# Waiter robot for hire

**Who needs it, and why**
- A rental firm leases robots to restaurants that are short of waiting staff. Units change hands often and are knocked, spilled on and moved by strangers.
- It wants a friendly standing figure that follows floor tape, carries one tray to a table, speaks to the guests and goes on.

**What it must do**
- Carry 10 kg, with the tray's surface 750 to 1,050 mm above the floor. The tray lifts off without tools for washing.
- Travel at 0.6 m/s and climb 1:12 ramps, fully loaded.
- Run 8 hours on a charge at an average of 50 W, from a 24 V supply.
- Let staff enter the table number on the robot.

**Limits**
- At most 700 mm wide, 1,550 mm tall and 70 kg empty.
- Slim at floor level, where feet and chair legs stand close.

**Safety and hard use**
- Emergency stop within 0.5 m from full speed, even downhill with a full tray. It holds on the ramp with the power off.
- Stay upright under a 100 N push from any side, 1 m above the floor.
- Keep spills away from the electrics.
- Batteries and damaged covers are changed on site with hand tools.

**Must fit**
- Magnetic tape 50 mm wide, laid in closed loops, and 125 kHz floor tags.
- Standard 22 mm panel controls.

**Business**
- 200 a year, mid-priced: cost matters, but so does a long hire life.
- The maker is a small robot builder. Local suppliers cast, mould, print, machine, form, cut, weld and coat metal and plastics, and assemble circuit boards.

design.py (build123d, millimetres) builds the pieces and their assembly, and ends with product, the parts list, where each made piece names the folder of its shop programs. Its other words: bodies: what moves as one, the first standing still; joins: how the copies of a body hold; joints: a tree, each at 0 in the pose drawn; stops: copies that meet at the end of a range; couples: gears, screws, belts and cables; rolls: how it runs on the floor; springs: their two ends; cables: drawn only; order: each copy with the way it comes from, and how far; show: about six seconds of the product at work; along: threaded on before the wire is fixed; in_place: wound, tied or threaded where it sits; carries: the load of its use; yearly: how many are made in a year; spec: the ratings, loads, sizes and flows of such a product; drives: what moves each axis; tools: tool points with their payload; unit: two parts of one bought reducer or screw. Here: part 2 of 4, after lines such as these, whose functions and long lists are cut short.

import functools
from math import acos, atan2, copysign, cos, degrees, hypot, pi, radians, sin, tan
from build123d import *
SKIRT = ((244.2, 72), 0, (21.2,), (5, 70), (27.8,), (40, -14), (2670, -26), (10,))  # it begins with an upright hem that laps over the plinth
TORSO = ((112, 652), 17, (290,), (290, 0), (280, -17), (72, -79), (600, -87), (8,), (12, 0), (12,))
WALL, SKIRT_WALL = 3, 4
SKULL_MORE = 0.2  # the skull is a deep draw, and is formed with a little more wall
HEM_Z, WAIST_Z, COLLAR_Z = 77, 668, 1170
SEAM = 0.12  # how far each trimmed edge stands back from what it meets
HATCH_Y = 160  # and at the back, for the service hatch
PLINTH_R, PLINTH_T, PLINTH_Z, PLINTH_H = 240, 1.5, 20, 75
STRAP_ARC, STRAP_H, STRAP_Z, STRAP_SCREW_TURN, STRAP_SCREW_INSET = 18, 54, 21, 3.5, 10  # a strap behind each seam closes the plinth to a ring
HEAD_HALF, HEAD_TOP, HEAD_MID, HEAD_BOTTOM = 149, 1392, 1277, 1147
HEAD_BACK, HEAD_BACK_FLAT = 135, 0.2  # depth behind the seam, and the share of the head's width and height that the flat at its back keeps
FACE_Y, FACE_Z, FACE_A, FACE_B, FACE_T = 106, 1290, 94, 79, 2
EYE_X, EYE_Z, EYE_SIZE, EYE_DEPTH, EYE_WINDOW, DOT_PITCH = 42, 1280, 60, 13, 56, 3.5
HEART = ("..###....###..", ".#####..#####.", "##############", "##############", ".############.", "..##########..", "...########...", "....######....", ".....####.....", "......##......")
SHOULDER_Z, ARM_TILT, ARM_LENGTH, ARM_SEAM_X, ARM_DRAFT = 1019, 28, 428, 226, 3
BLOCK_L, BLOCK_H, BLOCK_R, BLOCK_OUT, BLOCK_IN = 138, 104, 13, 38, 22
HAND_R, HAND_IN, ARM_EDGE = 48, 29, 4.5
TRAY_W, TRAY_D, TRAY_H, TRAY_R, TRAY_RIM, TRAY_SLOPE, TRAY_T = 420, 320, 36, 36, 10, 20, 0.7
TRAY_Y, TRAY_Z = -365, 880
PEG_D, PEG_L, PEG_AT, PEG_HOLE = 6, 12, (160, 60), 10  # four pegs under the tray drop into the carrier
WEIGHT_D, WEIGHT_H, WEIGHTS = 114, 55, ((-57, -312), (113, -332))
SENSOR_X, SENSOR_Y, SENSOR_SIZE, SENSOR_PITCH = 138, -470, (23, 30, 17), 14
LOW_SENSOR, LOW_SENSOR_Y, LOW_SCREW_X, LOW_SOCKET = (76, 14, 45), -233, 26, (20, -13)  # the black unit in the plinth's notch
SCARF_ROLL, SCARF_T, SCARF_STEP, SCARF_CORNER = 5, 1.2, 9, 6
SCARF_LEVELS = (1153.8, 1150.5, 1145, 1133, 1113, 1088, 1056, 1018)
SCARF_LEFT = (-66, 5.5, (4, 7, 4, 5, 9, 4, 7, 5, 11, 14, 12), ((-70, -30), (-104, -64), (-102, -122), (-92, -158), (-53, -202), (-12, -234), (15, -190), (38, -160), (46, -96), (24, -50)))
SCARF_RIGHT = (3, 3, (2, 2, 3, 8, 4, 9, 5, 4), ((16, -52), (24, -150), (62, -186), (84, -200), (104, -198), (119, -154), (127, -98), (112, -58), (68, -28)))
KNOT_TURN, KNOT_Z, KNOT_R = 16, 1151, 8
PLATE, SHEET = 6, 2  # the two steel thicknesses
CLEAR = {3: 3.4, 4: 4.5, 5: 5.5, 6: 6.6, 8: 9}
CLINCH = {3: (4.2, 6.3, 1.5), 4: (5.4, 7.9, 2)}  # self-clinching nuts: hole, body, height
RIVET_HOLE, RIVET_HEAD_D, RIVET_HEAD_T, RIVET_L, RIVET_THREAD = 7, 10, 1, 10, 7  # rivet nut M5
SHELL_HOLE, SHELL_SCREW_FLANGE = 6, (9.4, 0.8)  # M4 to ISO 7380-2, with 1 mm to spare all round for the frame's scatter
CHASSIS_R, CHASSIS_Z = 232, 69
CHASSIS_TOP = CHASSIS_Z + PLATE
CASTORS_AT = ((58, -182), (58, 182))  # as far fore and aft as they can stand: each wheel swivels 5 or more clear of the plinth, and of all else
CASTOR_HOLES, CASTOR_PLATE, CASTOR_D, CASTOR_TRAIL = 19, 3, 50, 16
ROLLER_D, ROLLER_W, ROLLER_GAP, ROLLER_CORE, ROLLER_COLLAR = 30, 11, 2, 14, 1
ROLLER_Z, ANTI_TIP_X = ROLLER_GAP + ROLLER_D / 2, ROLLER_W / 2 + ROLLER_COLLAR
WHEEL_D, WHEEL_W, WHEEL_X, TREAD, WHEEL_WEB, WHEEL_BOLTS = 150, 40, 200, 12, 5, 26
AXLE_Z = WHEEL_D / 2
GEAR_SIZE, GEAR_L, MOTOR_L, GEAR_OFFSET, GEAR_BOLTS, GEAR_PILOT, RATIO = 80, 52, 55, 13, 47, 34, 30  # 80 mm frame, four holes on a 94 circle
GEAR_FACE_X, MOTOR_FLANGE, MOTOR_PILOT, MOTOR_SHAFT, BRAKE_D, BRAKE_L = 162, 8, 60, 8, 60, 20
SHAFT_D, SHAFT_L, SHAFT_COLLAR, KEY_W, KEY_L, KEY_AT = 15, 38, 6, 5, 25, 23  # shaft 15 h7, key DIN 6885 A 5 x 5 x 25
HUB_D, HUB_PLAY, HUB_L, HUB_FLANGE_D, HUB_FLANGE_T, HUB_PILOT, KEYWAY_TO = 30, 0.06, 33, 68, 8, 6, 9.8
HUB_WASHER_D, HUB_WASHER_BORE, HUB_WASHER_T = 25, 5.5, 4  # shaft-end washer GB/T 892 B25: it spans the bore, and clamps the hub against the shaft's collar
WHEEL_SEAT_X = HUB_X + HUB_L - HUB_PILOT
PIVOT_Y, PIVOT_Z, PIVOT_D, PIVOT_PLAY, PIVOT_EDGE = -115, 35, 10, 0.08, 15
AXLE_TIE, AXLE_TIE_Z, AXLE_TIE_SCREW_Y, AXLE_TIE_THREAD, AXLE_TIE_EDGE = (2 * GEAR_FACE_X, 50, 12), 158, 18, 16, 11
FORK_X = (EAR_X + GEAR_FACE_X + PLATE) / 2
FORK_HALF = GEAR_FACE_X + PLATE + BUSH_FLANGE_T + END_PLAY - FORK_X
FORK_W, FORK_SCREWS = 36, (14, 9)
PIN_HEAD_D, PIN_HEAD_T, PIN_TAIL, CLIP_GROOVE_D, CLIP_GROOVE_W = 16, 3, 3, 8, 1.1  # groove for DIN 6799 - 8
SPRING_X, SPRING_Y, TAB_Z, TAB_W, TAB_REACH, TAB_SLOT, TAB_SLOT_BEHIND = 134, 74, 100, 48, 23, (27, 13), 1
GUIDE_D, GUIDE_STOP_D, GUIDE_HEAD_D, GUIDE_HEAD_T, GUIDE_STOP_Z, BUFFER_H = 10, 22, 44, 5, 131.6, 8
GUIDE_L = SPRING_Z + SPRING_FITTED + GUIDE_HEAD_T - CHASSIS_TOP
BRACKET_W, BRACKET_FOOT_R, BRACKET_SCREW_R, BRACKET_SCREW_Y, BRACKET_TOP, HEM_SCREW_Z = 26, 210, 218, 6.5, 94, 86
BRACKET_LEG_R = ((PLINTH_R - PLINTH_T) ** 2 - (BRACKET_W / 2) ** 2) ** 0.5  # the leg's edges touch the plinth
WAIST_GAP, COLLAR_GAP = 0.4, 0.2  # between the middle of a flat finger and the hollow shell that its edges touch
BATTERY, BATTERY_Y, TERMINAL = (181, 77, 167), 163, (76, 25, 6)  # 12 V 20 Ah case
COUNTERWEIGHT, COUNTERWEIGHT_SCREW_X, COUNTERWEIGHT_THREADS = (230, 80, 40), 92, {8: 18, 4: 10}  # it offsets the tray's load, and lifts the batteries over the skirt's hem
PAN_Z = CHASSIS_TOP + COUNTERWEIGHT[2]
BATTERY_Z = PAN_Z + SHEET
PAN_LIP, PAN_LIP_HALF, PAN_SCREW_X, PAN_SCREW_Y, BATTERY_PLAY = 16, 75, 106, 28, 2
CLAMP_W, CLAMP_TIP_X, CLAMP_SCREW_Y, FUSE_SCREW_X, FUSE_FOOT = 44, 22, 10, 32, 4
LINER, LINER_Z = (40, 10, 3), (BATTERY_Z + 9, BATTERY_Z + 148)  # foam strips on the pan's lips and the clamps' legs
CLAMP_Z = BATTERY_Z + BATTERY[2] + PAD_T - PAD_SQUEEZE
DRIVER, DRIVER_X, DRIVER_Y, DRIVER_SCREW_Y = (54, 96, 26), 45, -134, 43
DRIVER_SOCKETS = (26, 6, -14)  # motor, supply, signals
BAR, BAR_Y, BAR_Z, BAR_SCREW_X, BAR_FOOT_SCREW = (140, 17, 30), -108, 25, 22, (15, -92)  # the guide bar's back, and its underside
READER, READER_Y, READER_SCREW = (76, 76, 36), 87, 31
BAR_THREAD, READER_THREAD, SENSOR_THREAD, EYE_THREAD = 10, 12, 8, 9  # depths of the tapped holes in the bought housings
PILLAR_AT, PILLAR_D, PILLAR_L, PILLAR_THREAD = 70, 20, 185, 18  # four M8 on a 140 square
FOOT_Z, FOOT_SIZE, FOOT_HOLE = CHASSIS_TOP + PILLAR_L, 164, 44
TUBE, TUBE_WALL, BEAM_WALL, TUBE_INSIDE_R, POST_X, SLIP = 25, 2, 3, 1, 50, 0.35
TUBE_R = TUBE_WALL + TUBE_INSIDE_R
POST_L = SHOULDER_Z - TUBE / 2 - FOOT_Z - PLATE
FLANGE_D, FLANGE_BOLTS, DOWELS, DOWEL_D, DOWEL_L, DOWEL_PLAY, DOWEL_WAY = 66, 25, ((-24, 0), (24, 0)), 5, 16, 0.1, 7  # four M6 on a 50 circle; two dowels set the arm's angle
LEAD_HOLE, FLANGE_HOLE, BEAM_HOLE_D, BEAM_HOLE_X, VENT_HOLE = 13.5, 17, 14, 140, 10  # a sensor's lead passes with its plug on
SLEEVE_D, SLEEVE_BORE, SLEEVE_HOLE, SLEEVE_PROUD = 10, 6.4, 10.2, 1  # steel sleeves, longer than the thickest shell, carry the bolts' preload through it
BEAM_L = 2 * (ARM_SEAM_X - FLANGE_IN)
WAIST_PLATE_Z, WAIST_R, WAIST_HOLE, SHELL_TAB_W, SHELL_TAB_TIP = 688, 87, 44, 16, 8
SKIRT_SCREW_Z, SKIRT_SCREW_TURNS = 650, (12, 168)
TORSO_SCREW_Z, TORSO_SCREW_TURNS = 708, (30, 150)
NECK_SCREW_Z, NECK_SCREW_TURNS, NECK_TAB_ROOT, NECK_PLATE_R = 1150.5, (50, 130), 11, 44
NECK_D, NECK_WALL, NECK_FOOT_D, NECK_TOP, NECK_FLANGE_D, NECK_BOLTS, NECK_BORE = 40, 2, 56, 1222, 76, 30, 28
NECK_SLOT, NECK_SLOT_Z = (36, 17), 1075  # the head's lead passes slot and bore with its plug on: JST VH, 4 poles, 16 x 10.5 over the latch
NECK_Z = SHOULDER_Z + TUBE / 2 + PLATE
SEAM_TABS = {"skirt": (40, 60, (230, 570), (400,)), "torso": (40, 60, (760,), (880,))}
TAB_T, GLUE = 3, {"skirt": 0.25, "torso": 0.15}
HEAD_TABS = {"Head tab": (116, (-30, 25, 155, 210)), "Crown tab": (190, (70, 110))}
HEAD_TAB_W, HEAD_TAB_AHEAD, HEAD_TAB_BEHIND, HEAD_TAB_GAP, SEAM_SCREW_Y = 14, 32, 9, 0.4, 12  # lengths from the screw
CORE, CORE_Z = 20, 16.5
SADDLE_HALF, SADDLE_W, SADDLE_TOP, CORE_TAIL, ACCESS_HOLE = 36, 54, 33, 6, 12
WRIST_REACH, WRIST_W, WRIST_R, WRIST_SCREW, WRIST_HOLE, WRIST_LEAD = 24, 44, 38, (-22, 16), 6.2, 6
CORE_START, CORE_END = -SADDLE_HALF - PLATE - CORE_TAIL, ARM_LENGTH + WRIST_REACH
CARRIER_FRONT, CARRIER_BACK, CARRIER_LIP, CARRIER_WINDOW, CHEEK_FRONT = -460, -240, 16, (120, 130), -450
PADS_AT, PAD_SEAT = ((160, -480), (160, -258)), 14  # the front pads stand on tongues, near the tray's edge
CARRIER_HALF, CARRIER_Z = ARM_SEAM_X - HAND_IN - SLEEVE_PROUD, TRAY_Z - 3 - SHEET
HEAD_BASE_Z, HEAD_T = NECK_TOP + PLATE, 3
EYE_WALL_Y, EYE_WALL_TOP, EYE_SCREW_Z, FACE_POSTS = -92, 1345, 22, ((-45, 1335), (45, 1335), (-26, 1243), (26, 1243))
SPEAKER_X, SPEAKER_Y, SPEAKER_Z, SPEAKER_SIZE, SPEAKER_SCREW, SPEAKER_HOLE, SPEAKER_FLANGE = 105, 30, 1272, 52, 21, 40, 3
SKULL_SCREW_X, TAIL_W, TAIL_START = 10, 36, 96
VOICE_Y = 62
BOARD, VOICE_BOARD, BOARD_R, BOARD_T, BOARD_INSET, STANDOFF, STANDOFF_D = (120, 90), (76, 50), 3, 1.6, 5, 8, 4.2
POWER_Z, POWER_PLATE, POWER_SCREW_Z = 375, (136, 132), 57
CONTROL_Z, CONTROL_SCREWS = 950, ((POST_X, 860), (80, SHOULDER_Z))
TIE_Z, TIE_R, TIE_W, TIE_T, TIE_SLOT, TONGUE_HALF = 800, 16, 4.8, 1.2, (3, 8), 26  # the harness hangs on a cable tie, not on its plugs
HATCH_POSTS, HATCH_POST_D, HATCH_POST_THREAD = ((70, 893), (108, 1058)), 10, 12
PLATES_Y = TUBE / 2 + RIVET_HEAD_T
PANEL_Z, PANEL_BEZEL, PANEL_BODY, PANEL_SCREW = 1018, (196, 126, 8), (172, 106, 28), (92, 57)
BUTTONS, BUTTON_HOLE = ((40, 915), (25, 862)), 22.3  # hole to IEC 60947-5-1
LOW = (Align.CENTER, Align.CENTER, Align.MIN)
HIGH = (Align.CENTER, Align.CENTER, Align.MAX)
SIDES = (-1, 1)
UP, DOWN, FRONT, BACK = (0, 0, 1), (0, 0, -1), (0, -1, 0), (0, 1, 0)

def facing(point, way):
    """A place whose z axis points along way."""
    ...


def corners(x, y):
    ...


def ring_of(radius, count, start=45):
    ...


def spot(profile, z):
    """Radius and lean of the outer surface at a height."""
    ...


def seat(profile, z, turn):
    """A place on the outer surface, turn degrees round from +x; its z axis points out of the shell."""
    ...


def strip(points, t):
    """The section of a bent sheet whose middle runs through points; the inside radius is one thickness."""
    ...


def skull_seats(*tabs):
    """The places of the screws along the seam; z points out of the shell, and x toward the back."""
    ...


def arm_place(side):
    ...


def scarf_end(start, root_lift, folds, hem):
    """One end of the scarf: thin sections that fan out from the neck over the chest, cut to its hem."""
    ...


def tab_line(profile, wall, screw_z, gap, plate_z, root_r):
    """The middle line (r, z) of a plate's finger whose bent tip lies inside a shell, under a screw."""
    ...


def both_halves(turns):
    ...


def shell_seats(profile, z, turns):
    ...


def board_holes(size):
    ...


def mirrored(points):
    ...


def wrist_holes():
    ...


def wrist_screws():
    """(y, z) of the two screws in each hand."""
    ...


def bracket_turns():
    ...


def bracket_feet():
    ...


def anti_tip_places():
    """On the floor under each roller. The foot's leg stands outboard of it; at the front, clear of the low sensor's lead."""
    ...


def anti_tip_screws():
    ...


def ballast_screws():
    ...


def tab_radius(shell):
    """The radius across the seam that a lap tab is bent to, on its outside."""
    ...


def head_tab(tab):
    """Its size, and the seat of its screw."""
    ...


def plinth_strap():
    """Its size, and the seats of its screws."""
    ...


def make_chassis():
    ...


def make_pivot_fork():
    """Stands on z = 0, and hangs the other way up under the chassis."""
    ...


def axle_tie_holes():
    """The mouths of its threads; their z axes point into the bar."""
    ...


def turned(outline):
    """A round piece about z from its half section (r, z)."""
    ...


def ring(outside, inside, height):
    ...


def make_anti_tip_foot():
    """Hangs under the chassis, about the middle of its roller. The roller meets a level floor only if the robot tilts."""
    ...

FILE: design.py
def square_tube(size, wall, start, end, plane):
    with BuildPart() as tube:
        with BuildSketch(plane.offset(start)):
            RectangleRounded(size, size, wall + TUBE_INSIDE_R)
            RectangleRounded(size - 2 * wall, size - 2 * wall, TUBE_INSIDE_R, mode=Mode.SUBTRACT)
        extrude(amount=end - start)
    return tube.part


def post_screws():
    """Heights above the post's foot."""
    return [z - FOOT_Z - PLATE for z in (POWER_Z - POWER_SCREW_Z, POWER_Z + POWER_SCREW_Z, CONTROL_SCREWS[0][1])]


def make_post():
    with BuildPart() as post:
        add(square_tube(TUBE, TUBE_WALL, 0, POST_L, Plane.XY))
        with Locations(*[facing((0, TUBE / 2, z), BACK) for z in post_screws()]):
            Cylinder(RIVET_HOLE / 2, 3 * TUBE_WALL, mode=Mode.SUBTRACT)
    return post.part


def make_shoulder_beam():
    with BuildPart() as beam:
        add(square_tube(TUBE, BEAM_WALL, -BEAM_L / 2, BEAM_L / 2, Plane.YZ))
        for x, d in ((CONTROL_SCREWS[1][0], RIVET_HOLE), (BEAM_HOLE_X, BEAM_HOLE_D)):
            with Locations(*[facing((side * x, TUBE / 2, 0), BACK) for side in SIDES]):
                Cylinder(d / 2, 3 * BEAM_WALL, mode=Mode.SUBTRACT)
    return beam.part


def disc(d, bore, holes=(), hole_d=0):
    with BuildPart() as plate:
        with BuildSketch():
            Circle(d / 2)
            Circle(bore / 2, mode=Mode.SUBTRACT)
            for hole in holes:
                with Locations(hole):
                    Circle(hole_d / 2, mode=Mode.SUBTRACT)
        extrude(amount=PLATE)
    return plate.part


def make_shoulder_flange():
    with BuildPart() as flange:
        add(disc(FLANGE_D, FLANGE_HOLE, ring_of(FLANGE_BOLTS, 4), 6))
        with Locations(*DOWELS):
            Cylinder(DOWEL_D / 2, PLATE, align=LOW, mode=Mode.SUBTRACT)
    return flange.part


def make_neck_foot():
    return disc(NECK_FOOT_D, VENT_HOLE)


def make_neck_flange():
    return disc(NECK_FLANGE_D, NECK_BORE, ring_of(NECK_BOLTS, 4), 4)


def neck_slot(more=0):
    """The slot in the back of the neck, about its own middle, with more all round."""
    with BuildPart() as slot:
        with BuildSketch(Plane.XZ):
            SlotOverall(NECK_SLOT[0] + 2 * more, NECK_SLOT[1] + 2 * more, rotation=90)
        extrude(amount=-NECK_D)
    return slot.part


def make_neck_tube():
    with BuildPart() as tube:
        add(ring(NECK_D, NECK_D - 2 * NECK_WALL, NECK_TOP - NECK_Z))
        with Locations((0, 0, NECK_SLOT_Z - NECK_Z)):
            add(neck_slot(), mode=Mode.SUBTRACT)
    return tube.part


def fingers(profile, wall, screw_z, turns, gap, plate_z, root_r):
    """A plate's bent fingers, each with a hole for a clinch nut, for both halves of a shell."""
    with BuildPart() as finger:
        with BuildSketch(Plane.XZ):
            add(strip(tab_line(profile, wall, screw_z, gap, plate_z, root_r), SHEET))
        extrude(amount=SHELL_TAB_W / 2, both=True)
        with Locations(seat(profile, screw_z, 0) * Pos(0, 0, -wall)):
            Cylinder(CLINCH[4][0] / 2, 3 * SHEET, mode=Mode.SUBTRACT)
    return [finger.part.rotate(Axis.Z, turn) for turn in both_halves(turns)]


def make_waist_plate():
    with BuildPart() as plate:
        with BuildSketch(Plane.XY.offset(WAIST_PLATE_Z)):
            Circle(WAIST_R)
            Circle(WAIST_HOLE / 2, mode=Mode.SUBTRACT)
            with Locations(*mirrored([(POST_X, 0)])):
                RectangleRounded(TUBE + SLIP, TUBE + SLIP, TUBE_R, mode=Mode.SUBTRACT)
        extrude(amount=SHEET / 2, both=True)
        add(fingers(SKIRT, SKIRT_WALL, SKIRT_SCREW_Z, SKIRT_SCREW_TURNS, WAIST_GAP, WAIST_PLATE_Z, WAIST_R - 5))
        add(fingers(TORSO, WALL, TORSO_SCREW_Z, TORSO_SCREW_TURNS, WAIST_GAP, WAIST_PLATE_Z, WAIST_R - 5))
    return plate.part


def make_neck_plate():
    level = (seat(TORSO, NECK_SCREW_Z, 0) * Pos(-NECK_TAB_ROOT, 0, -WALL - COLLAR_GAP - SHEET / 2)).position.Z
    with BuildPart() as plate:
        with BuildSketch(Plane.XY.offset(level)):
            Circle(NECK_PLATE_R)
            Circle((NECK_D + SLIP) / 2, mode=Mode.SUBTRACT)
        extrude(amount=SHEET / 2, both=True)
        add(fingers(TORSO, WALL, NECK_SCREW_Z, NECK_SCREW_TURNS, COLLAR_GAP, level, NECK_PLATE_R - 5))
    return plate.part


# ---------------------------------------------------------------- arm cores and tray carrier
def make_arm_tube():
    with BuildPart() as tube:
        add(square_tube(CORE, TUBE_WALL, CORE_START, CORE_END, Plane.YZ))
        with Locations((0, 0, -CORE / 2), (ARM_LENGTH + WRIST_LEAD, 0, -CORE / 2)):
            Cylinder(LEAD_HOLE / 2, 3 * TUBE_WALL, mode=Mode.SUBTRACT)
    return tube.part


def make_shoulder_saddle():
    x, floor = SADDLE_HALF + PLATE / 2, WALL - BLOCK_IN + PLATE / 2
    with BuildPart() as saddle:
        with BuildSketch(Plane.XZ):
            add(strip([(-x, SADDLE_TOP), (-x, floor), (x, floor), (x, SADDLE_TOP)], PLATE))
        extrude(amount=SADDLE_W / 2, both=True)
        with BuildSketch(Plane.YZ):
            with Locations((0, CORE_Z)):
                RectangleRounded(CORE + SLIP, CORE + SLIP, TUBE_R)
        extrude(amount=2 * SADDLE_HALF, both=True, mode=Mode.SUBTRACT)
        with BuildSketch(Plane.XY.offset(floor)):
            Circle(LEAD_HOLE / 2)
            with Locations(*ring_of(FLANGE_BOLTS, 4)):
                Circle(CLEAR[6] / 2)
            with Locations(*DOWELS):
                Circle((DOWEL_D + DOWEL_PLAY) / 2)
        extrude(amount=PLATE, both=True, mode=Mode.SUBTRACT)
    return saddle.part


def make_wrist_bracket():
    """About the middle of the hand; its leg caps the arm tube."""
    x, floor = WRIST_REACH + PLATE / 2, WALL - HAND_IN + PLATE / 2
    with BuildPart() as bracket:
        with BuildSketch(Plane.XZ):
            add(strip([(2 - WRIST_R, floor), (x, floor), (x, SADDLE_TOP)], PLATE))
        extrude(amount=WRIST_W / 2 + 3, both=True)
        fillet(bracket.edges().filter_by(Axis.Z).group_by(Axis.X)[0], 14)
        with BuildSketch(Plane.XY.offset(floor)):
            with Locations((WRIST_LEAD, 0)):
                Circle(LEAD_HOLE / 2)
            with Locations(*[(WRIST_SCREW[0], side * WRIST_SCREW[1]) for side in SIDES]):
                Circle(6 / 2)
        extrude(amount=PLATE, both=True, mode=Mode.SUBTRACT)
    return bracket.part


def make_tray_carrier():
    x, z = CARRIER_HALF - SHEET / 2, CARRIER_Z + SHEET / 2
    (low_y, low_z), _ = sorted(wrist_screws(), key=lambda screw: screw[1])
    pad_x, pad_y = PADS_AT[0]
    tip, lip = pad_y - PAD_SEAT + 2, CARRIER_Z + SHEET - CARRIER_LIP
    with BuildPart() as carrier:
        with BuildSketch(Plane.XZ.offset(-CARRIER_BACK)):
            add(strip([(-x, low_z - 20), (-x, z), (x, z), (x, low_z - 20)], SHEET))
        extrude(amount=CARRIER_BACK - CHEEK_FRONT)
        with BuildSketch(Plane.YZ) as cheek:  # deepest at the hands, so that the tray hides it from the front
            Polygon((CHEEK_FRONT, z + 9), (CHEEK_FRONT, lip), (CHEEK_FRONT + 22, lip), (low_y - 2, low_z - 10), (low_y + 22, low_z - 10), (CARRIER_BACK, lip - 6), (CARRIER_BACK, z + 9), align=None)
            fillet([v for v in cheek.vertices() if v.Y < z], 4)
            with Locations(*wrist_screws()):
                Circle(WRIST_HOLE / 2, mode=Mode.SUBTRACT)
        extrude(amount=2 * CARRIER_HALF, both=True, mode=Mode.INTERSECT)
        with BuildSketch(Plane.XY.offset(CARRIER_Z)) as front:
            half = [(pad_x + 2 * PAD_SEAT, CHEEK_FRONT), (pad_x + PAD_SEAT, tip), (pad_x - PAD_SEAT, tip), (pad_x - PAD_SEAT - 6, CARRIER_FRONT)]
            Polygon(*[(-x, y) for x, y in half], *reversed(half), align=None)
            fillet([v for v in front.vertices() if v.Y < CHEEK_FRONT - 1], 6)
        extrude(amount=SHEET)
        with BuildSketch(Plane.XY.offset(z)):
            with Locations(*mirrored([(CARRIER_WINDOW[0] / 2 + 12, (CARRIER_FRONT + CARRIER_BACK) / 2)])):
                RectangleRounded(*CARRIER_WINDOW, 20)
            with Locations((0, TRAY_Y)), Locations(*corners(*PEG_AT)):
                Circle(PEG_HOLE / 2)
            with Locations(*mirrored([(SENSOR_X, SENSOR_Y + SENSOR_SIZE[1] / 2)])), Locations(*mirrored([(SENSOR_PITCH / 2, 0)])):
                Circle(CLEAR[3] / 2)
        extrude(amount=SHEET, both=True, mode=Mode.SUBTRACT)
    return carrier.part


# ---------------------------------------------------------------- head bracket, face, board plates, hatch
def make_head_bracket():
    z, front, back, ear = HEAD_BASE_Z + HEAD_T / 2, EYE_WALL_Y + HEAD_T / 2, HEAD_BACK - WALL - HEAD_T / 2, SPEAKER_X - HEAD_T / 2
    root, eye_half, ear_top = HEAD_BASE_Z + 3 * HEAD_T + 2, EYE_X + EYE_SIZE / 2, SPEAKER_Z + SPEAKER_SIZE / 2 + 2
    with BuildPart() as bracket:
        with BuildSketch(Plane.YZ):  # the floor, with the wall for the eyes
            add(strip([(front, root + 2), (front, z), (TAIL_START - 4, z)], HEAD_T))
        extrude(amount=VOICE_BOARD[0] / 2 + 4, both=True)
        with BuildSketch(Plane.XZ.offset(-EYE_WALL_Y - HEAD_T)) as wall:
            Polygon((-VOICE_BOARD[0] / 2 - 4, root), (VOICE_BOARD[0] / 2 + 4, root), (eye_half, root + 18), (eye_half, EYE_WALL_TOP - 20), (eye_half - 18, EYE_WALL_TOP),
                    (18 - eye_half, EYE_WALL_TOP), (-eye_half, EYE_WALL_TOP - 20), (-eye_half, root + 18), align=None)
            with Locations(*mirrored([(EYE_X, EYE_Z)])):
                RectangleRounded(22, 14, 3, mode=Mode.SUBTRACT)
            with Locations(*FACE_POSTS, *mirrored([(EYE_X, EYE_Z + side * EYE_SCREW_Z) for side in SIDES])):
                Circle(CLEAR[3] / 2, mode=Mode.SUBTRACT)
        extrude(amount=HEAD_T)
        with BuildSketch(Plane.YZ):  # the tail that the skull is screwed to
            add(strip([(TAIL_START - 10, z), (TAIL_START + 6, z), (back, z + back - TAIL_START - 6), (back, HEAD_MID + 9)], HEAD_T))
        extrude(amount=TAIL_W / 2, both=True)
        with BuildSketch(Plane.XZ.offset(-SPEAKER_Y)):  # the ears for the speakers
            add(strip([(-ear, ear_top), (-ear, z), (ear, z), (ear, ear_top)], HEAD_T))
        extrude(amount=SPEAKER_SIZE / 2 + 2, both=True)
        with BuildSketch(Plane.YZ):
            with Locations((SPEAKER_Y, SPEAKER_Z)):
                Circle(SPEAKER_HOLE / 2)
                with Locations(*corners(SPEAKER_SCREW, SPEAKER_SCREW)[::3]):
                    Circle(CLINCH[3][0] / 2)
        extrude(amount=2 * SPEAKER_X, both=True, mode=Mode.SUBTRACT)
        with Locations(*[facing((side * SKULL_SCREW_X, back, HEAD_MID), BACK) for side in SIDES]):
            Cylinder(CLINCH[4][0] / 2, 2 * HEAD_T, mode=Mode.SUBTRACT)
        with BuildSketch(Plane.XY.offset(z)):
            Circle(NECK_BORE / 2)
            with Locations(*ring_of(NECK_BOLTS, 4)):
                Circle(CLEAR[4] / 2)
            with Locations((0, VOICE_Y)), Locations(*board_holes(VOICE_BOARD)):
                Circle(STANDOFF_D / 2)
        extrude(amount=HEAD_T, both=True, mode=Mode.SUBTRACT)
    return bracket.part


def make_face_plate():
    """Its margin shows as the dark rim round the visor."""
    with BuildPart() as plate:
        with BuildSketch():
            Ellipse(FACE_A, FACE_B)
            with Locations(*mirrored([(EYE_X, EYE_Z - FACE_Z)])):
                RectangleRounded(EYE_WINDOW, EYE_WINDOW, 4, mode=Mode.SUBTRACT)
            with Locations(*[(x, z - FACE_Z) for x, z in FACE_POSTS]):
                Circle(STANDOFF_D / 2, mode=Mode.SUBTRACT)
        extrude(amount=FACE_T)
    return plate.part


def make_power_plate():
    with BuildPart() as plate:
        with BuildSketch():
            RectangleRounded(*POWER_PLATE, 6)
            with Locations(*corners(POST_X, POWER_SCREW_Z)):
                Circle(CLEAR[5] / 2, mode=Mode.SUBTRACT)
            with Locations(*board_holes(BOARD)):
                Circle(STANDOFF_D / 2, mode=Mode.SUBTRACT)
        extrude(amount=SHEET)
    return plate.part


def make_control_plate():
    """Its y is the height above the floor."""
    (low_x, low_z), (high_x, high_z) = HATCH_POSTS
    bottom = CONTROL_SCREWS[0][1] - 10
    half = [(TONGUE_HALF, TIE_Z - 14), (TONGUE_HALF, bottom), (POST_X + 12, bottom), (low_x + 12, low_z - 12), (high_x + 11, high_z - 30), (high_x + 11, high_z + 11), (high_x - 20, high_z + 11), (POST_X, SHOULDER_Z + TUBE / 2 - 2)]
    with BuildPart() as plate:
        with BuildSketch() as outline:
            Polygon(*half, *[(-x, z) for x, z in reversed(half)], align=None)
            fillet(outline.vertices(), 6)
            for holes, d in ((mirrored(CONTROL_SCREWS), CLEAR[5]), (mirrored(HATCH_POSTS), CLEAR[4]), ([(x, CONTROL_Z + z) for x, z in board_holes(BOARD)], STANDOFF_D)):
                with Locations(*holes):
                    Circle(d / 2, mode=Mode.SUBTRACT)
            with Locations(*mirrored([(TIE_R + TIE_SLOT[0] / 2, TIE_Z)])):
                RectangleRounded(*TIE_SLOT, 1, mode=Mode.SUBTRACT)
        extrude(amount=SHEET)
    return plate.part


def make_hatch():
    """Covers the flat in the back. Its y is the height above the floor."""
    heights = [z for z in range(WAIST_Z + 2, NECK_TOP - 70, 2) if spot(TORSO, z)[0] > HATCH_Y]
    low, high = heights[0], heights[-1]
    levels = [(low + high) / 2 - (high - low) / 2 * cos(k * pi / 10) for k in range(1, 10)]
    half = [((spot(TORSO, z)[0] ** 2 - HATCH_Y**2) ** 0.5, z) for z in levels]
    with BuildPart() as hatch:
        with BuildSketch():
            with BuildLine():
                Spline((0, low), *half, (0, high), *[(-x, z) for x, z in reversed(half)], periodic=True)
            make_face()
            with Locations((0, PANEL_Z)):
                RectangleRounded(PANEL_BODY[0] + 1, PANEL_BODY[1] + 1, 2, mode=Mode.SUBTRACT)
                with Locations(*corners(*PANEL_SCREW)):
                    Circle(CLEAR[3] / 2, mode=Mode.SUBTRACT)
            with Locations(*mirrored(BUTTONS)):
                Circle(BUTTON_HOLE / 2, mode=Mode.SUBTRACT)
            with Locations(*mirrored(HATCH_POSTS)):
                Circle(CLEAR[4] / 2, mode=Mode.SUBTRACT)
        extrude(amount=SHEET)
    return hatch.part


def bare_board(size):
    with BuildPart() as board:
        with BuildSketch():
            RectangleRounded(*size, BOARD_R)
            with Locations(*board_holes(size)):
                Circle(3.2 / 2, mode=Mode.SUBTRACT)
        extrude(amount=BOARD_T)
    return board.part


def make_power_board():
    return bare_board(BOARD)


def make_control_board():
    return bare_board(BOARD)


def make_voice_board():
    return bare_board(VOICE_BOARD)


# ---------------------------------------------------------------- bought parts
def make_cap_screw(d, length):
    """ISO 4762."""
    head, key = {3: (5.5, 2.5), 4: (7, 3), 5: (8.5, 4), 6: (10, 5), 8: (13, 6)}[d]
    with BuildPart() as screw:
        Cylinder(head / 2, d, align=LOW)
        Cylinder(d / 2, length, align=HIGH)
        with BuildSketch(Plane.XY.offset(d)):
            RegularPolygon(key / 2, 6, major_radius=False)
        extrude(amount=-0.55 * d, mode=Mode.SUBTRACT)
    return screw.part


def make_button_screw(d, length):
    """ISO 7380."""
    head, key = {3: (5.7, 2), 4: (7.6, 2.5), 5: (9.5, 3), 6: (10.5, 4)}[d]
    with BuildPart() as screw:
        with BuildSketch(Plane.XZ):
            with BuildLine():
                Polyline((0.6 * key, 0.55 * d), (0, 0.55 * d), (0, -length), (d / 2, -length), (d / 2, 0), (head / 2, 0), (head / 2, 0.08 * d))
                RadiusArc((head / 2, 0.08 * d), (0.6 * key, 0.55 * d), -head / 2)
            make_face()
        revolve(axis=Axis.Z)
        with BuildSketch(Plane.XY.offset(0.55 * d)):
            RegularPolygon(key / 2, 6, major_radius=False)
        extrude(amount=-0.33 * d, mode=Mode.SUBTRACT)
    return screw.part


def make_flanged_screw(d, length):
    """ISO 7380-2."""
    with BuildPart() as screw:
        add(make_button_screw(d, length))
        Cylinder(SHELL_SCREW_FLANGE[0] / 2, SHELL_SCREW_FLANGE[1], align=LOW)
    return screw.part


def make_clinch_nut(d):
    hole, body, height = CLINCH[d]
    return turned([(d / 2, -0.9), (hole / 2, -0.9), (hole / 2, 0), (body / 2, 0), (body / 2, height), (d / 2, height)])


def make_rivet_nut():
    """The bulge that setting throws up behind the wall is left out"""
    body, head, mouth, thread = RIVET_HOLE / 2, RIVET_HEAD_D / 2, CLEAR[5] / 2, RIVET_THREAD - RIVET_L
    return turned([(5 / 2, -RIVET_L), (body, -RIVET_L), (body, 0), (head, 0), (head, RIVET_HEAD_T), (mouth, RIVET_HEAD_T), (mouth, thread), (5 / 2, thread)])


def make_cable_tie():
    """Through two slots of a plate that lies on z = 0, and round the harness above it."""
    with BuildPart() as tie:
        with BuildSketch(Plane.XZ):
            for reach, mode in ((TIE_T, Mode.ADD), (0, Mode.SUBTRACT)):
                with Locations((0, SHEET + TIE_R)):
                    Circle(TIE_R + reach, mode=mode)
                    Rectangle(2 * (TIE_R + reach), SHEET + TIE_R + reach, align=(Align.CENTER, Align.MAX), mode=mode)
        extrude(amount=TIE_W / 2, both=True)
        Box(7, 8, 6, align=HIGH)
    return tie.part


def make_clip():
    """DIN 6799 - 8."""
    with BuildPart() as clip:
        add(ring(16, CLIP_GROOVE_D, 1))
        with Locations((6, 0, 0)):
            Box(12, 6.5, 1, align=LOW, mode=Mode.SUBTRACT)
    return clip.part


def make_grommet(hole, thickness, tail=2):
    """Pushed in from above, barb first."""
    bore, neck, barb, head = hole / 2 - 2, hole / 2, 0.55 * hole, hole / 2 + 2
    return turned([(bore, -tail), (neck - 0.5, -tail), (barb, 0), (neck, 0), (neck, thickness), (head, thickness), (head, thickness + 2), (bore, thickness + 2)])


def make_neck_grommet():
    """An oval grommet, as it lies in the tube's wall: barb, neck and head."""
    inside, outside = NECK_D - 2 * NECK_WALL, NECK_D
    layers = [neck_slot(more) & Pos(0, 0, -NECK_SLOT[0]) * ring(far, near, 2 * NECK_SLOT[0]) for near, far, more in ((inside - 3, inside, 0.7), (inside, outside, 0), (outside, outside + 3, 2))]
    with BuildPart() as grommet:
        add(layers)
        add(neck_slot(-1.5), mode=Mode.SUBTRACT)
    return grommet.part


def make_blanking_plug():
    """It stands on the shell's outside."""
    neck = ACCESS_HOLE / 2
    return turned([(0, 0), (neck - 1.5, 0), (neck - 1.5, -WALL - 2), (neck - 0.5, -WALL - 2), (neck + 0.5, -WALL), (neck, -WALL), (neck, 0), (neck + 1.5, 0), (neck + 0.5, 1), (0, 1)])


def make_pin(d, length):
    with BuildPart() as pin:
        Cylinder(d / 2, length, align=LOW)
        chamfer(pin.edges().filter_by(GeomType.CIRCLE), 0.5)
    return pin.part


def make_castor_plate():
    """The three parts of a castor stand about its swivel axis, on the floor."""
    with BuildPart() as plate:
        with BuildSketch(Plane.XY.offset(CHASSIS_Z)):
            RectangleRounded(2 * CASTOR_HOLES + 12, 2 * CASTOR_HOLES + 12, 5)
            with Locations(*corners(CASTOR_HOLES, CASTOR_HOLES)):
                Circle(CLEAR[5] / 2, mode=Mode.SUBTRACT)
        extrude(amount=-CASTOR_PLATE)
        with Locations((0, 0, CHASSIS_Z - CASTOR_PLATE)):
            Cylinder(18, 4, align=HIGH)
            Cylinder(5, 10.2, align=HIGH)
        with Locations((0, 0, CHASSIS_Z - CASTOR_PLATE - 10.1)):
            Cylinder(9, 2, align=HIGH)
    return plate.part


def make_castor_fork():
    crown, axle = CHASSIS_Z - CASTOR_PLATE - 4.05, (CASTOR_TRAIL, CASTOR_D / 2)
    with BuildPart() as fork:
        with BuildSketch(Plane.YZ) as cheek:
            Polygon((-13, crown - 1), (axle[0] - 7, axle[1] - 7), (axle[0] + 8, axle[1] - 7), (13, crown - 1), align=None)
            fillet(cheek.vertices().group_by(Axis.Y)[0], 5)
        extrude(amount=13.5, both=True)
        Box(22, 100, crown - 5, align=LOW, mode=Mode.SUBTRACT)
        with Locations((0, 0, crown)):
            Cylinder(20, 6, align=HIGH)
            Cylinder(5.05, 8, align=HIGH, mode=Mode.SUBTRACT)
        with Locations(facing((0, *axle), (1, 0, 0))):
            Cylinder(3, 28)
    return fork.part


def make_castor_wheel():
    with BuildPart() as wheel:
        with Locations(facing((0, CASTOR_TRAIL, CASTOR_D / 2), (1, 0, 0))):
            Cylinder(CASTOR_D / 2, 20)
            fillet(wheel.edges().filter_by(GeomType.CIRCLE), 4)
            Cylinder(8, 21.8)
            Cylinder(3.05, 30, mode=Mode.SUBTRACT)
    return wheel.part


def make_roller_stud():
    """The roller's inner ring and its stud; the two parts stand on the face that they are screwed to."""
    core, top = ROLLER_CORE / 2, ROLLER_COLLAR + ROLLER_W
    with BuildPart() as stud:
        add(turned([(0, -PLATE - 2), (6 / 2, -PLATE - 2), (6 / 2, 0), (core + 1, 0), (core + 1, ROLLER_COLLAR - 0.05), (core, ROLLER_COLLAR - 0.05),
                    (core, top + 0.05), (core + 1, top + 0.05), (core + 1, top + 1), (0, top + 1)]))
        with BuildSketch(Plane.XY.offset(top + 1)):
            RegularPolygon(4 / 2, 6, major_radius=False)
        extrude(amount=-4, mode=Mode.SUBTRACT)
    return stud.part


def make_roller():
    with BuildPart() as roller:
        with Locations((0, 0, ANTI_TIP_X)):
            Cylinder(ROLLER_D / 2, ROLLER_W)
            fillet(roller.edges().filter_by(GeomType.CIRCLE), 2)
            Cylinder(ROLLER_CORE / 2 + 0.03, ROLLER_W, mode=Mode.SUBTRACT)
    return roller.part


def gear_holes():
    return [(GEAR_OFFSET + x, y) for x, y in ring_of(GEAR_BOLTS, 4)]


def make_gearhead():
    """The parts of gearhead and motor stand about the output shaft, which points along +z from the gearhead's face."""
    with BuildPart() as case:
        with BuildSketch():
            with Locations((GEAR_OFFSET, 0)):
                RectangleRounded(GEAR_SIZE, GEAR_SIZE, 6)
        extrude(amount=-GEAR_L)
        Cylinder(GEAR_PILOT / 2, 3, align=LOW)
        with Locations((GEAR_OFFSET, 0, -16)):
            Cylinder(37, 26, align=HIGH, mode=Mode.SUBTRACT)
            Cylinder(7.03, GEAR_L, align=HIGH, mode=Mode.SUBTRACT)
        with Locations((GEAR_OFFSET, 0, -GEAR_L)):
            Cylinder(MOTOR_PILOT / 2 + 0.03, 3.5, align=LOW, mode=Mode.SUBTRACT)
        with Locations((0, 0, 3)):
            Cylinder(10.03, 20, align=HIGH, mode=Mode.SUBTRACT)
        with Locations((0, 0, 0), (0, 0, 14 - GEAR_L)), Locations(*gear_holes()):
            Cylinder(5 / 2, 14, align=HIGH, mode=Mode.SUBTRACT)
    return case.part


def motor_shaft(play):
    """The motor's shaft, with its flat."""
    with BuildPart() as shaft:
        with Locations((GEAR_OFFSET, 0, 18 - GEAR_L)):
            Cylinder(MOTOR_SHAFT / 2 + play, MOTOR_L + 14, align=HIGH)
        with Locations((GEAR_OFFSET + MOTOR_SHAFT / 2 + play, 0, 3.5 - GEAR_L)):
            Box(2, MOTOR_SHAFT, 20, align=LOW, mode=Mode.SUBTRACT)
    return shaft.part


def make_input_pinion():
    with BuildPart() as pinion:
        with Locations((GEAR_OFFSET, 0, -28.5)):
            Cylinder(7, GEAR_L - 32.5, align=HIGH)
            Cylinder(9, 13.4, align=HIGH)
        add(motor_shaft(0.02), mode=Mode.SUBTRACT)
    return pinion.part


def make_output_shaft():
    with BuildPart() as shaft:
        Cylinder(SHAFT_D / 2, SHAFT_L, align=LOW)
        chamfer(shaft.faces().sort_by(Axis.Z)[-1].edges(), 0.6)
        with Locations((0, 0, SHAFT_COLLAR)):
            Cylinder(10, SHAFT_COLLAR + 17, align=HIGH)
        with Locations((0, 0, -16.1)):
            Cylinder(22, 12, align=HIGH)
        with Locations((0, 0, SHAFT_L)):
            Cylinder(5 / 2, 16, align=HIGH, mode=Mode.SUBTRACT)
        add(make_key(), mode=Mode.SUBTRACT)
    return shaft.part


def make_key():
    with BuildPart() as key:
        with BuildSketch(Plane.YZ.offset(SHAFT_D / 2 - 3)):
            with Locations((0, KEY_AT)):
                SlotOverall(KEY_L, KEY_W, rotation=90)
        extrude(amount=KEY_W)
    return key.part

def make_motor():
    with BuildPart() as motor:
        with BuildSketch(Plane.XY.offset(-GEAR_L)):
            with Locations((GEAR_OFFSET, 0)):
                RectangleRounded(GEAR_SIZE, GEAR_SIZE, 6)
            with Locations(*gear_holes()):
                Circle(CLEAR[5] / 2, mode=Mode.SUBTRACT)
        extrude(amount=-MOTOR_FLANGE)
        with Locations((GEAR_OFFSET, 0, -GEAR_L)):
            Cylinder(GEAR_SIZE / 2 - 2, MOTOR_L, align=HIGH)
            Cylinder(MOTOR_PILOT / 2, 3, align=LOW)
        fillet(motor.faces().sort_by(Axis.Z)[0].edges(), 4)
        with Locations((GEAR_OFFSET + GEAR_SIZE / 2 - 2, 0, 14 - GEAR_L - MOTOR_L)):
            Box(16, 22, 14)  # socket for the phases and Hall sensors
        with Locations((GEAR_OFFSET, 0, -GEAR_L - MOTOR_L)):
            Cylinder(BRAKE_D / 2, BRAKE_L, align=HIGH)  # the brake under its cover
        with Locations((GEAR_OFFSET + BRAKE_D / 2, 0, -GEAR_L - MOTOR_L - BRAKE_L / 2)):
            Box(12, 10, 8)  # its socket
        with Locations((GEAR_OFFSET, 0, 3 - GEAR_L)):
            Cylinder(MOTOR_SHAFT / 2 + 0.03, MOTOR_L, align=HIGH, mode=Mode.SUBTRACT)
        with Locations((GEAR_OFFSET, 0, -GEAR_L - 11.9)):
            Cylinder(20.4, 30.2, align=HIGH, mode=Mode.SUBTRACT)
    return motor.part


def make_rotor():
    with BuildPart() as rotor:
        add(motor_shaft(0))
        with Locations((GEAR_OFFSET, 0, -GEAR_L - 12)):
            Cylinder(20, 30, align=HIGH)
    return rotor.part


def make_wheel_rim():
    """The wheel stands on its seat on the hub."""
    r, near = WHEEL_D / 2 - TREAD, WHEEL_X - WHEEL_W / 2 - WHEEL_SEAT_X
    far = near + WHEEL_W
    with BuildPart() as rim:
        add(turned([(HUB_D / 2, 0), (r - 9, 0), (r - 6, near), (r, near), (r, far), (r - 6, far), (r - 9, WHEEL_WEB), (HUB_D / 2, WHEEL_WEB)]))
        with Locations(*ring_of(WHEEL_BOLTS, 4)):
            Cylinder(CLEAR[6] / 2, WHEEL_WEB, align=LOW, mode=Mode.SUBTRACT)
    return rim.part


def make_tyre():
    with BuildPart() as tyre:
        with Locations((0, 0, WHEEL_X - WHEEL_SEAT_X)):
            Cylinder(WHEEL_D / 2, WHEEL_W)
            fillet(tyre.edges().filter_by(GeomType.CIRCLE), 7)
            Cylinder(WHEEL_D / 2 - TREAD, WHEEL_W, mode=Mode.SUBTRACT)
    return tyre.part


def make_battery():
    with BuildPart() as battery:
        Box(*BATTERY, align=LOW)
        fillet(battery.edges(), 3)
        with Locations(*[(side * TERMINAL[0], -TERMINAL[1], BATTERY[2]) for side in SIDES]):
            Box(12, 12, TERMINAL[2], align=LOW)
    return battery.part


def make_fuse_holder():
    with BuildPart() as holder:
        with BuildSketch():
            SlotCenterToCenter(2 * FUSE_SCREW_X, 14)
            with Locations(*mirrored([(FUSE_SCREW_X, 0)])):
                Circle(CLEAR[4] / 2, mode=Mode.SUBTRACT)
        extrude(amount=FUSE_FOOT)
        Box(48, 22, 24, align=LOW)
    return holder.part


def make_driver():
    w, length, height = DRIVER
    with BuildPart() as driver:
        Box(w, length, 2, align=LOW)
        Box(w, length - 20, height - 8, align=LOW)
        with Locations(*[(0, y) for y in DRIVER_SOCKETS]):
            Box(24, 10, height, align=LOW)
        with Locations(*[(0, side * DRIVER_SCREW_Y) for side in SIDES]):
            Cylinder(CLEAR[4] / 2, 2, align=LOW, mode=Mode.SUBTRACT)
    return driver.part


def housing(size, holes, thread, depth, socket):
    """A bought unit in a box that hangs below z = 0, with tapped holes there and a socket (place, size)."""
    with BuildPart() as unit:
        with BuildSketch():
            RectangleRounded(*size[:2], 3)
        extrude(amount=-size[2])
        with Locations(socket[0]):
            Box(*socket[1])
        with Locations(*holes):
            Cylinder(thread / 2, depth, align=HIGH, mode=Mode.SUBTRACT)
    return unit.part


def make_guide_bar():
    return housing((BAR[0], BAR[2], BAR[1]), mirrored([(BAR_SCREW_X, 0)]), 4, BAR_THREAD, ((BAR_SCREW_X + 17, 0, 0), (10, 10, 8)))


def make_tag_reader():
    return housing(READER, corners(READER_SCREW, READER_SCREW), 4, READER_THREAD, ((0, -READER[1] / 2, -22), (14, 8, 10)))


def make_obstacle_sensor():
    with BuildPart() as sensor:
        add(housing(SENSOR_SIZE, mirrored([(SENSOR_PITCH / 2, 0)]), 3, SENSOR_THREAD, ((0, SENSOR_SIZE[1] / 2, -9), (8, 6, 8))))
        with Locations(*[facing((side * 4.5, -SENSOR_SIZE[1] / 2, -11), FRONT) for side in SIDES]):
            Cylinder(3.5, 2)
    return sensor.part


def make_low_sensor():
    with BuildPart() as sensor:
        add(housing(LOW_SENSOR, mirrored([(LOW_SCREW_X, 0)]), 3, SENSOR_THREAD, ((LOW_SOCKET[0], LOW_SENSOR[1] / 2, LOW_SOCKET[1]), (10, 6, 8))))
        with Locations(*[facing((side * LOW_SENSOR[0] / 4, -LOW_SENSOR[1] / 2, 16 - LOW_SENSOR[2]), FRONT) for side in SIDES]):
            Cylinder(8, 2, mode=Mode.SUBTRACT)
    return sensor.part


def make_eye_dots():
    """Of a matrix's 256 dots only those that are lit are drawn, as a part of their own"""
    dots = [((x - (len(row) - 1) / 2) * DOT_PITCH, (3.5 - y) * DOT_PITCH) for y, row in enumerate(HEART) for x, dot in enumerate(row) if dot == "#"]
    with BuildPart() as lit:
        with Locations((0, 0, 1.5 - EYE_DEPTH)):
            Box(EYE_WINDOW - 4, EYE_WINDOW - 4, 1, align=LOW)
            with Locations(*dots):
                Cylinder(DOT_PITCH / 2 - 0.25, 2, align=HIGH)
    return lit.part


def make_eye_module():
    with BuildPart() as module:
        add(housing((EYE_SIZE, EYE_SIZE, EYE_DEPTH), [(0, side * EYE_SCREW_Z) for side in SIDES], 3, EYE_THREAD, ((0, 0, 0), (16, 8, 12))))
        add(make_eye_dots(), mode=Mode.SUBTRACT)
    return module.part


def make_speaker():
    with BuildPart() as speaker:
        with BuildSketch():
            RectangleRounded(SPEAKER_SIZE, SPEAKER_SIZE, 5)
            with Locations(*corners(SPEAKER_SCREW, SPEAKER_SCREW)):
                Circle(CLEAR[3] / 2, mode=Mode.SUBTRACT)
        extrude(amount=SPEAKER_FLANGE)
        Cylinder(SPEAKER_HOLE / 2 - 1, 20, align=HIGH)
        with Locations((0, 0, SPEAKER_FLANGE)):
            Cone(6, SPEAKER_HOLE / 2 - 2, 7, align=HIGH, mode=Mode.SUBTRACT)
    return speaker.part


def make_touch_panel():
    with BuildPart() as panel:
        with BuildSketch():
            RectangleRounded(*PANEL_BEZEL[:2], 5)
        extrude(amount=PANEL_BEZEL[2])
        with Locations((0, 0, PANEL_BEZEL[2])):
            Box(154, 86, 1, align=HIGH, mode=Mode.SUBTRACT)
        with BuildSketch():
            RectangleRounded(*PANEL_BODY[:2], 2)
        extrude(amount=-PANEL_BODY[2])
        with Locations((0, 0, -PANEL_BODY[2])):
            Box(22, 10, 12)
        with Locations(*corners(*PANEL_SCREW)):
            Cylinder(3 / 2, PANEL_BEZEL[2] - 1, align=LOW, mode=Mode.SUBTRACT)
    return panel.part


def make_stop_button():
    """The controls stand on the hatch's outside, with their M22 thread through it."""
    with BuildPart() as button:
        add(turned([(0, -44), (10, -44), (10, -14), (11, -14), (11, 0), (15, 0), (15, 8), (9, 8), (9, 16), (19, 16), (20, 17), (20, 23), (14, 28), (0, 29)]))
    return button.part


def make_push_switch():
    return turned([(0, -44), (10, -44), (10, -14), (11, -14), (11, 0), (13.5, 0), (13.5, 1.5), (11, 3), (8.5, 3), (8.5, 2), (8, 2), (8, 3), (0, 3)])


def make_charge_socket():
    return turned([(0, -24), (8, -24), (8, -14), (11, -14), (11, 0), (14, 0), (14, 2), (11, 2), (11, 7), (9, 7), (9, -6), (2, -6), (2, 3), (0, 3)])


def make_panel_nut():
    with BuildPart() as nut:
        with BuildSketch():
            RegularPolygon(13.5, 6, major_radius=False)
            Circle(11, mode=Mode.SUBTRACT)
        extrude(amount=4)
    return nut.part


def tray_body(inset):
    with BuildPart() as body:
        with BuildSketch(Plane.XY.offset(TRAY_H)):
            RectangleRounded(TRAY_W - 2 * (TRAY_RIM + inset), TRAY_D - 2 * (TRAY_RIM + inset), TRAY_R - TRAY_RIM - inset + 6)
        extrude(amount=inset - TRAY_H, taper=TRAY_SLOPE)
        fillet(body.faces().sort_by(Axis.Z)[0].edges(), 11 - inset)
    return body.part


def make_tray():
    with BuildPart() as tray:
        with BuildSketch(Plane.XY.offset(TRAY_H)):  # the rolled rim
            RectangleRounded(TRAY_W, TRAY_D, TRAY_R)
        extrude(amount=-4)
        fillet(tray.edges().filter_by(Plane.XY), 1.9)
        with BuildSketch(Plane.XY.offset(TRAY_H - TRAY_T)):
            RectangleRounded(TRAY_W - 6, TRAY_D - 6, TRAY_R - 3)
        extrude(amount=-4, mode=Mode.SUBTRACT)
        add(tray_body(0))
        add(tray_body(TRAY_T), mode=Mode.SUBTRACT)
    return tray.part


def make_weight():
    with BuildPart() as weight:
        Cylinder(WEIGHT_D / 2, WEIGHT_H, align=LOW)
        fillet(weight.edges().filter_by(GeomType.CIRCLE), 2)
    return weight.part


def make_scarf():
    level = SCARF_LEVELS[0] + SCARF_ROLL + 0.02
    with BuildPart() as scarf:
        with Locations(Pos(0, 0, level) * Rot(0, 0, 90)):
            Torus(spot(TORSO, SCARF_LEVELS[0])[0], SCARF_ROLL)
        add(scarf_end(*SCARF_LEFT))
        add(scarf_end(*SCARF_RIGHT))
        with Locations(seat(TORSO, KNOT_Z, KNOT_TURN - 90) * Pos(0, 0, KNOT_R + 0.5) * Rot(20, 70, 0)):
            Sphere(KNOT_R)
    return scarf.part


def make_tray_pad():
    return turned([(0, 0), (10, 0), (8.4, -3), (0, -3)])


# ---------------------------------------------------------------- where the copies stand; a screw's z axis points from its tip to its head
FLIP = Rot(180, 0, 0)


def rearward(x, y, z):
    """A place on an upright plate that faces the back; its y axis points up."""
    return Location(Plane((x, y, z), x_dir=(-1, 0, 0), z_dir=BACK))


def motor_place(side):
    return Location(Plane((side * GEAR_FACE_X, 0, AXLE_Z), x_dir=UP, z_dir=(side, 0, 0)))


def pin_place(side):
    return Location(Plane((side * (FORK_X + FORK_HALF + PLATE), PIVOT_Y, PIVOT_Z), x_dir=UP, z_dir=(-side, 0, 0)))


def tab_places(shell):
    """Those of the front half come first."""
    length, height, front, rear = SEAM_TABS[shell]
    spots = {z: spot(SKIRT if shell == "skirt" else TORSO, z) for z in front + rear}
    depth = (SKIRT_WALL if shell == "skirt" else WALL) + GLUE[shell] + tab_radius(shell)
    return [Rot(0, 0, turn) * Pos(r, 0, z) * Rot(0, lean, 0) * Pos(-depth, 0, -height / 2) * Rot(0, 0, -degrees(length / tab_radius(shell)) / 2) for z, (r, lean) in spots.items() for turn in (0, 180)]


def head_tab_places(tab):
    _, (own_seat,) = head_tab(tab)
    return [place * Pos(0, 0, -WALL - HEAD_TAB_GAP) * own_seat.inverse() for place in skull_seats(tab)]


def on(places, points, z=0, turn=Location()):
    return [place * Pos(x, y, z) * turn for place in places for x, y in points]


HERE, ABOUT = Location(), Rot(0, 0, 180)
CENTRE = [(0, 0)]
MOTORS, ARMS = [motor_place(side) for side in SIDES], [arm_place(side) for side in SIDES]
CASTORS = on([HERE], mirrored(CASTORS_AT))
ROLLERS = [foot * facing((ANTI_TIP_X, 0, ROLLER_Z), (-1, 0, 0)) for foot in anti_tip_places()]
STRAPS = [Pos(0, 0, STRAP_Z + STRAP_H / 2) * turn * Pos(0, 0, -STRAP_H / 2) * Rot(0, 0, -STRAP_ARC / 2) for turn in (Rot(0, 180, 0), HERE)]
FORKS = on([HERE], mirrored([(FORK_X, PIVOT_Y)]), CHASSIS_Z)
GUIDES = on([HERE], mirrored([(SPRING_X, SPRING_Y)]), CHASSIS_TOP)
WHEELS = on(MOTORS, CENTRE, WHEEL_SEAT_X - GEAR_FACE_X)
PAN = Pos(0, BATTERY_Y, PAN_Z)
BATTERIES = [Pos(0, BATTERY_Y, BATTERY_Z) * turn * Pos(0, -BATTERY[1] / 2, 0) for turn in (HERE, ABOUT)]
LINERS = [Pos(0, BATTERY_Y, z) * Rot(0, 0, turn + half) * Pos(0, reach + BATTERY_PLAY, 0) * Rot(90, 0, 0)
          for z, turn, reach in zip(LINER_Z, (0, -90), (BATTERY[1], BATTERY[0] / 2)) for half in (0, 180)]
FUSE = Pos(0, BATTERY_Y, CLAMP_Z + SHEET)
DRIVERS = on([HERE], mirrored([(DRIVER_X, DRIVER_Y)]), CHASSIS_TOP)
GUIDE_BAR = Location(Plane((0, BAR_Y, BAR_Z + BAR[2] / 2), x_dir=(1, 0, 0), z_dir=BACK))
TAG_READER, NOTCH = Pos(0, READER_Y, CHASSIS_Z), Pos(0, LOW_SENSOR_Y, CHASSIS_Z)
COLUMN_BACK, HATCH = rearward(0, PLATES_Y, 0), rearward(0, HATCH_Y, 0)
POWER, CONTROL, VOICE = COLUMN_BACK * Pos(0, POWER_Z, 0), COLUMN_BACK * Pos(0, CONTROL_Z, 0), Pos(0, VOICE_Y, HEAD_BASE_Z)
STANDOFFS = on([POWER, CONTROL], board_holes(BOARD)) + on([VOICE], board_holes(VOICE_BOARD))
CONTROLS = on([HATCH], mirrored(BUTTONS), SHEET)
PANEL = HATCH * Pos(0, PANEL_Z, SHEET)
EYES = [rearward(side * EYE_X, EYE_WALL_Y, EYE_Z) for side in SIDES]
FACE = Pos(0, -FACE_Y, FACE_Z) * Rot(90, 0, 0)
SPEAKERS = [Location(Plane((side * SPEAKER_X, SPEAKER_Y, SPEAKER_Z), x_dir=BACK, z_dir=(side, 0, 0))) for side in SIDES]
SENSORS = on([HERE], mirrored([(SENSOR_X, SENSOR_Y + SENSOR_SIZE[1] / 2)]), CARRIER_Z)
SLEEVES = [place for arm in ARMS for place in on([arm], ring_of(FLANGE_BOLTS, 4), -BLOCK_IN - SLEEVE_PROUD) + on([arm], wrist_holes(), -HAND_IN - SLEEVE_PROUD)]
SCREW_KINDS = {"ISO4762": make_cap_screw, "ISO7380": make_button_screw, "flanged": make_flanged_screw}

# name: kind, thread, length, places
SCREWS = {
    "Castor screw": ("ISO7380", 5, 8, on(CASTORS, corners(CASTOR_HOLES, CASTOR_HOLES), CHASSIS_Z - CASTOR_PLATE, FLIP)),
    "Fork screw": ("ISO4762", 5, 12, on(FORKS, corners(*FORK_SCREWS), PLATE)),
    "Gearhead screw": ("ISO4762", 5, 16, on(MOTORS, gear_holes(), PLATE)),
    "Motor screw": ("ISO4762", 5, 20, on(MOTORS, gear_holes(), -GEAR_L - MOTOR_FLANGE, FLIP)),
    "Hub screw": ("ISO4762", 5, 16, on(MOTORS, CENTRE, SHAFT_COLLAR + HUB_L + HUB_WASHER_T)),
    "Wheel screw": ("ISO4762", 6, 12, on(WHEELS, ring_of(WHEEL_BOLTS, 4), WHEEL_WEB)),
    "Guide screw": ("ISO4762", 6, 100, on(GUIDES, CENTRE, GUIDE_L)),
    "Pillar screw": ("ISO4762", 8, 20, on([HERE], corners(PILLAR_AT, PILLAR_AT), CHASSIS_Z, FLIP) + on([HERE], corners(PILLAR_AT, PILLAR_AT), FOOT_Z + PLATE)),
    "Bracket screw": ("ISO4762", 4, 8, on(bracket_feet(), CENTRE, CHASSIS_TOP + SHEET)),
    "Anti-tip screw": ("ISO4762", 4, 10, on(anti_tip_screws(), CENTRE, CHASSIS_Z - PLATE, FLIP)),
    "Axle tie screw": ("ISO4762", 6, 20, [Pos(0, 0, AXLE_TIE_Z) * mouth * Pos(0, 0, -PLATE) * FLIP for mouth in axle_tie_holes()]),
    "Plinth screw": ("flanged", 4, 8, [strap * place * Pos(0, 0, PLINTH_T) for strap in STRAPS for place in plinth_strap()[1]]),
    "Counterweight screw": ("ISO4762", 8, 20, on([HERE], mirrored([(COUNTERWEIGHT_SCREW_X, BATTERY_Y)]) + ballast_screws(), CHASSIS_Z, FLIP)),
    "Pan screw": ("ISO4762", 4, 10, on([PAN], corners(PAN_SCREW_X, PAN_SCREW_Y), SHEET)),
    "Clamp screw": ("ISO4762", 4, 10, on([PAN], corners(PAN_SCREW_X, CLAMP_SCREW_Y), 2 * SHEET)),
    "Fuse screw": ("ISO4762", 4, 8, on([FUSE], mirrored([(FUSE_SCREW_X, 0)]), FUSE_FOOT)),
    "Driver screw": ("ISO4762", 4, 6, on(DRIVERS, [(0, side * DRIVER_SCREW_Y) for side in SIDES], 2)),
    "Bar screw": ("ISO4762", 4, 10, on([GUIDE_BAR], mirrored([(BAR_SCREW_X, 0)]), SHEET)),
    "Bar foot screw": ("ISO4762", 4, 8, on([HERE], mirrored([BAR_FOOT_SCREW]), CHASSIS_Z - SHEET, FLIP)),
    "Reader screw": ("ISO4762", 4, 16, on([TAG_READER], corners(READER_SCREW, READER_SCREW), PLATE)),
    "Plate screw": ("ISO4762", 5, 12, on([POWER], corners(POST_X, POWER_SCREW_Z), SHEET) + on([COLUMN_BACK], mirrored(CONTROL_SCREWS), SHEET)),
    "Board screw": ("ISO7380", 3, 6, on(STANDOFFS, CENTRE, STANDOFF + BOARD_T)),
    "Post screw": ("ISO4762", 4, 10, on([COLUMN_BACK], mirrored(HATCH_POSTS), 0, FLIP)),
    "Shoulder screw": ("ISO4762", 6, 16, on(ARMS, ring_of(FLANGE_BOLTS, 4), WALL - BLOCK_IN + PLATE)),
    "Wrist screw": ("ISO7380", 6, 12, on(ARMS, wrist_holes(), -HAND_IN - SLEEVE_PROUD - SHEET, FLIP)),
    "Sensor screw": ("ISO7380", 3, 8, on(SENSORS, mirrored([(SENSOR_PITCH / 2, 0)]), SHEET)),
    "Low sensor screw": ("ISO7380", 3, 12, on([NOTCH], mirrored([(LOW_SCREW_X, 0)]), PLATE)),
    "Hem screw": ("flanged", 4, 12, shell_seats(SKIRT, HEM_SCREW_Z, bracket_turns())),
    "Skirt screw": ("flanged", 4, 10, shell_seats(SKIRT, SKIRT_SCREW_Z, both_halves(SKIRT_SCREW_TURNS))),
    "Torso screw": ("flanged", 4, 8, shell_seats(TORSO, TORSO_SCREW_Z, both_halves(TORSO_SCREW_TURNS))),
    "Collar screw": ("flanged", 4, 8, shell_seats(TORSO, NECK_SCREW_Z, both_halves(NECK_SCREW_TURNS))),
    "Neck screw": ("ISO4762", 4, 8, on([HERE], ring_of(NECK_BOLTS, 4), HEAD_BASE_Z + HEAD_T)),
    "Eye screw": ("ISO7380", 3, 10, on(EYES, [(0, side * EYE_SCREW_Z) for side in SIDES], HEAD_T)),
    "Face screw": ("ISO7380", 3, 8, [rearward(x, EYE_WALL_Y + HEAD_T, z) for x, z in FACE_POSTS]),
    "Speaker screw": ("ISO7380", 3, 8, [facing((side * (SPEAKER_X + SPEAKER_FLANGE), SPEAKER_Y + y, SPEAKER_Z + z), (side, 0, 0)) for side in SIDES for y, z in corners(SPEAKER_SCREW, SPEAKER_SCREW)[::3]]),
    "Skull screw": ("ISO7380", 4, 10, [rearward(side * SKULL_SCREW_X, HEAD_BACK + SEAM / 2, HEAD_MID) for side in SIDES]),
    "Seam screw": ("flanged", 4, 10, on(skull_seats(*HEAD_TABS), CENTRE, SKULL_MORE)),
    "Panel screw": ("ISO7380", 3, 8, on([PANEL], corners(*PANEL_SCREW), -SHEET, FLIP)),
    "Hatch screw": ("ISO7380", 4, 10, on([HATCH], mirrored(HATCH_POSTS), SHEET)),
}
# Thin sheet is not tapped. Clinch nuts, by name: their screws, and how far they sit under the screws' heads.
NUTS = {
    "Fuse nut": ("Fuse screw", FUSE_FOOT + SHEET),
    "Hem nut": ("Hem screw", spot(SKIRT, HEM_SCREW_Z)[0] - BRACKET_LEG_R + SHEET),
    "Skirt nut": ("Skirt screw", SKIRT_WALL + WAIST_GAP + SHEET),
    "Torso nut": ("Torso screw", WALL + WAIST_GAP + SHEET),
    "Collar nut": ("Collar screw", WALL + COLLAR_GAP + SHEET),
    "Speaker nut": ("Speaker screw", SPEAKER_FLANGE + HEAD_T),
    "Skull nut": ("Skull screw", SEAM / 2 + WALL + HEAD_T),
    "Seam nut": ("Seam screw", SKULL_MORE + WALL + HEAD_TAB_GAP + SHEET + SEAM / 2),
    "Plinth nut": ("Plinth screw", PLINTH_T + SHEET),
}


def screws(name):
    kind, d, length, places = SCREWS[name]
    return copies(SCREW_KINDS[kind](d, length), places)


def nut_places(name):
    screw, grip = NUTS[name]
    return on(SCREWS[screw][3], CENTRE, -grip, FLIP)


def nuts(name):
    return copies(make_clinch_nut(SCREWS[NUTS[name][0]][1]), nut_places(name))


def copies(piece, places):
    return [place * piece for place in places]


if __name__ == "__main__":
    buffer, standoff = ring(GUIDE_STOP_D, GUIDE_D + 0.2, BUFFER_H), ring(STANDOFF_D, 3, STANDOFF)
    assembly = Compound(children=[
        Pos(0, 0, CHASSIS_Z) * make_chassis(),  # Chassis-1
        *copies(make_castor_plate(), CASTORS),  # Castor plate
        *copies(make_castor_fork(), CASTORS),  # Castor fork
        *copies(make_castor_wheel(), CASTORS),  # Castor wheel
        *copies(make_anti_tip_foot(), anti_tip_places()),  # Anti-tip foot
        *copies(make_roller_stud(), ROLLERS),  # Roller stud
        *copies(make_roller(), ROLLERS),  # Roller
        *copies(make_pivot_fork(), on(FORKS, CENTRE, 0, FLIP)),  # Pivot fork
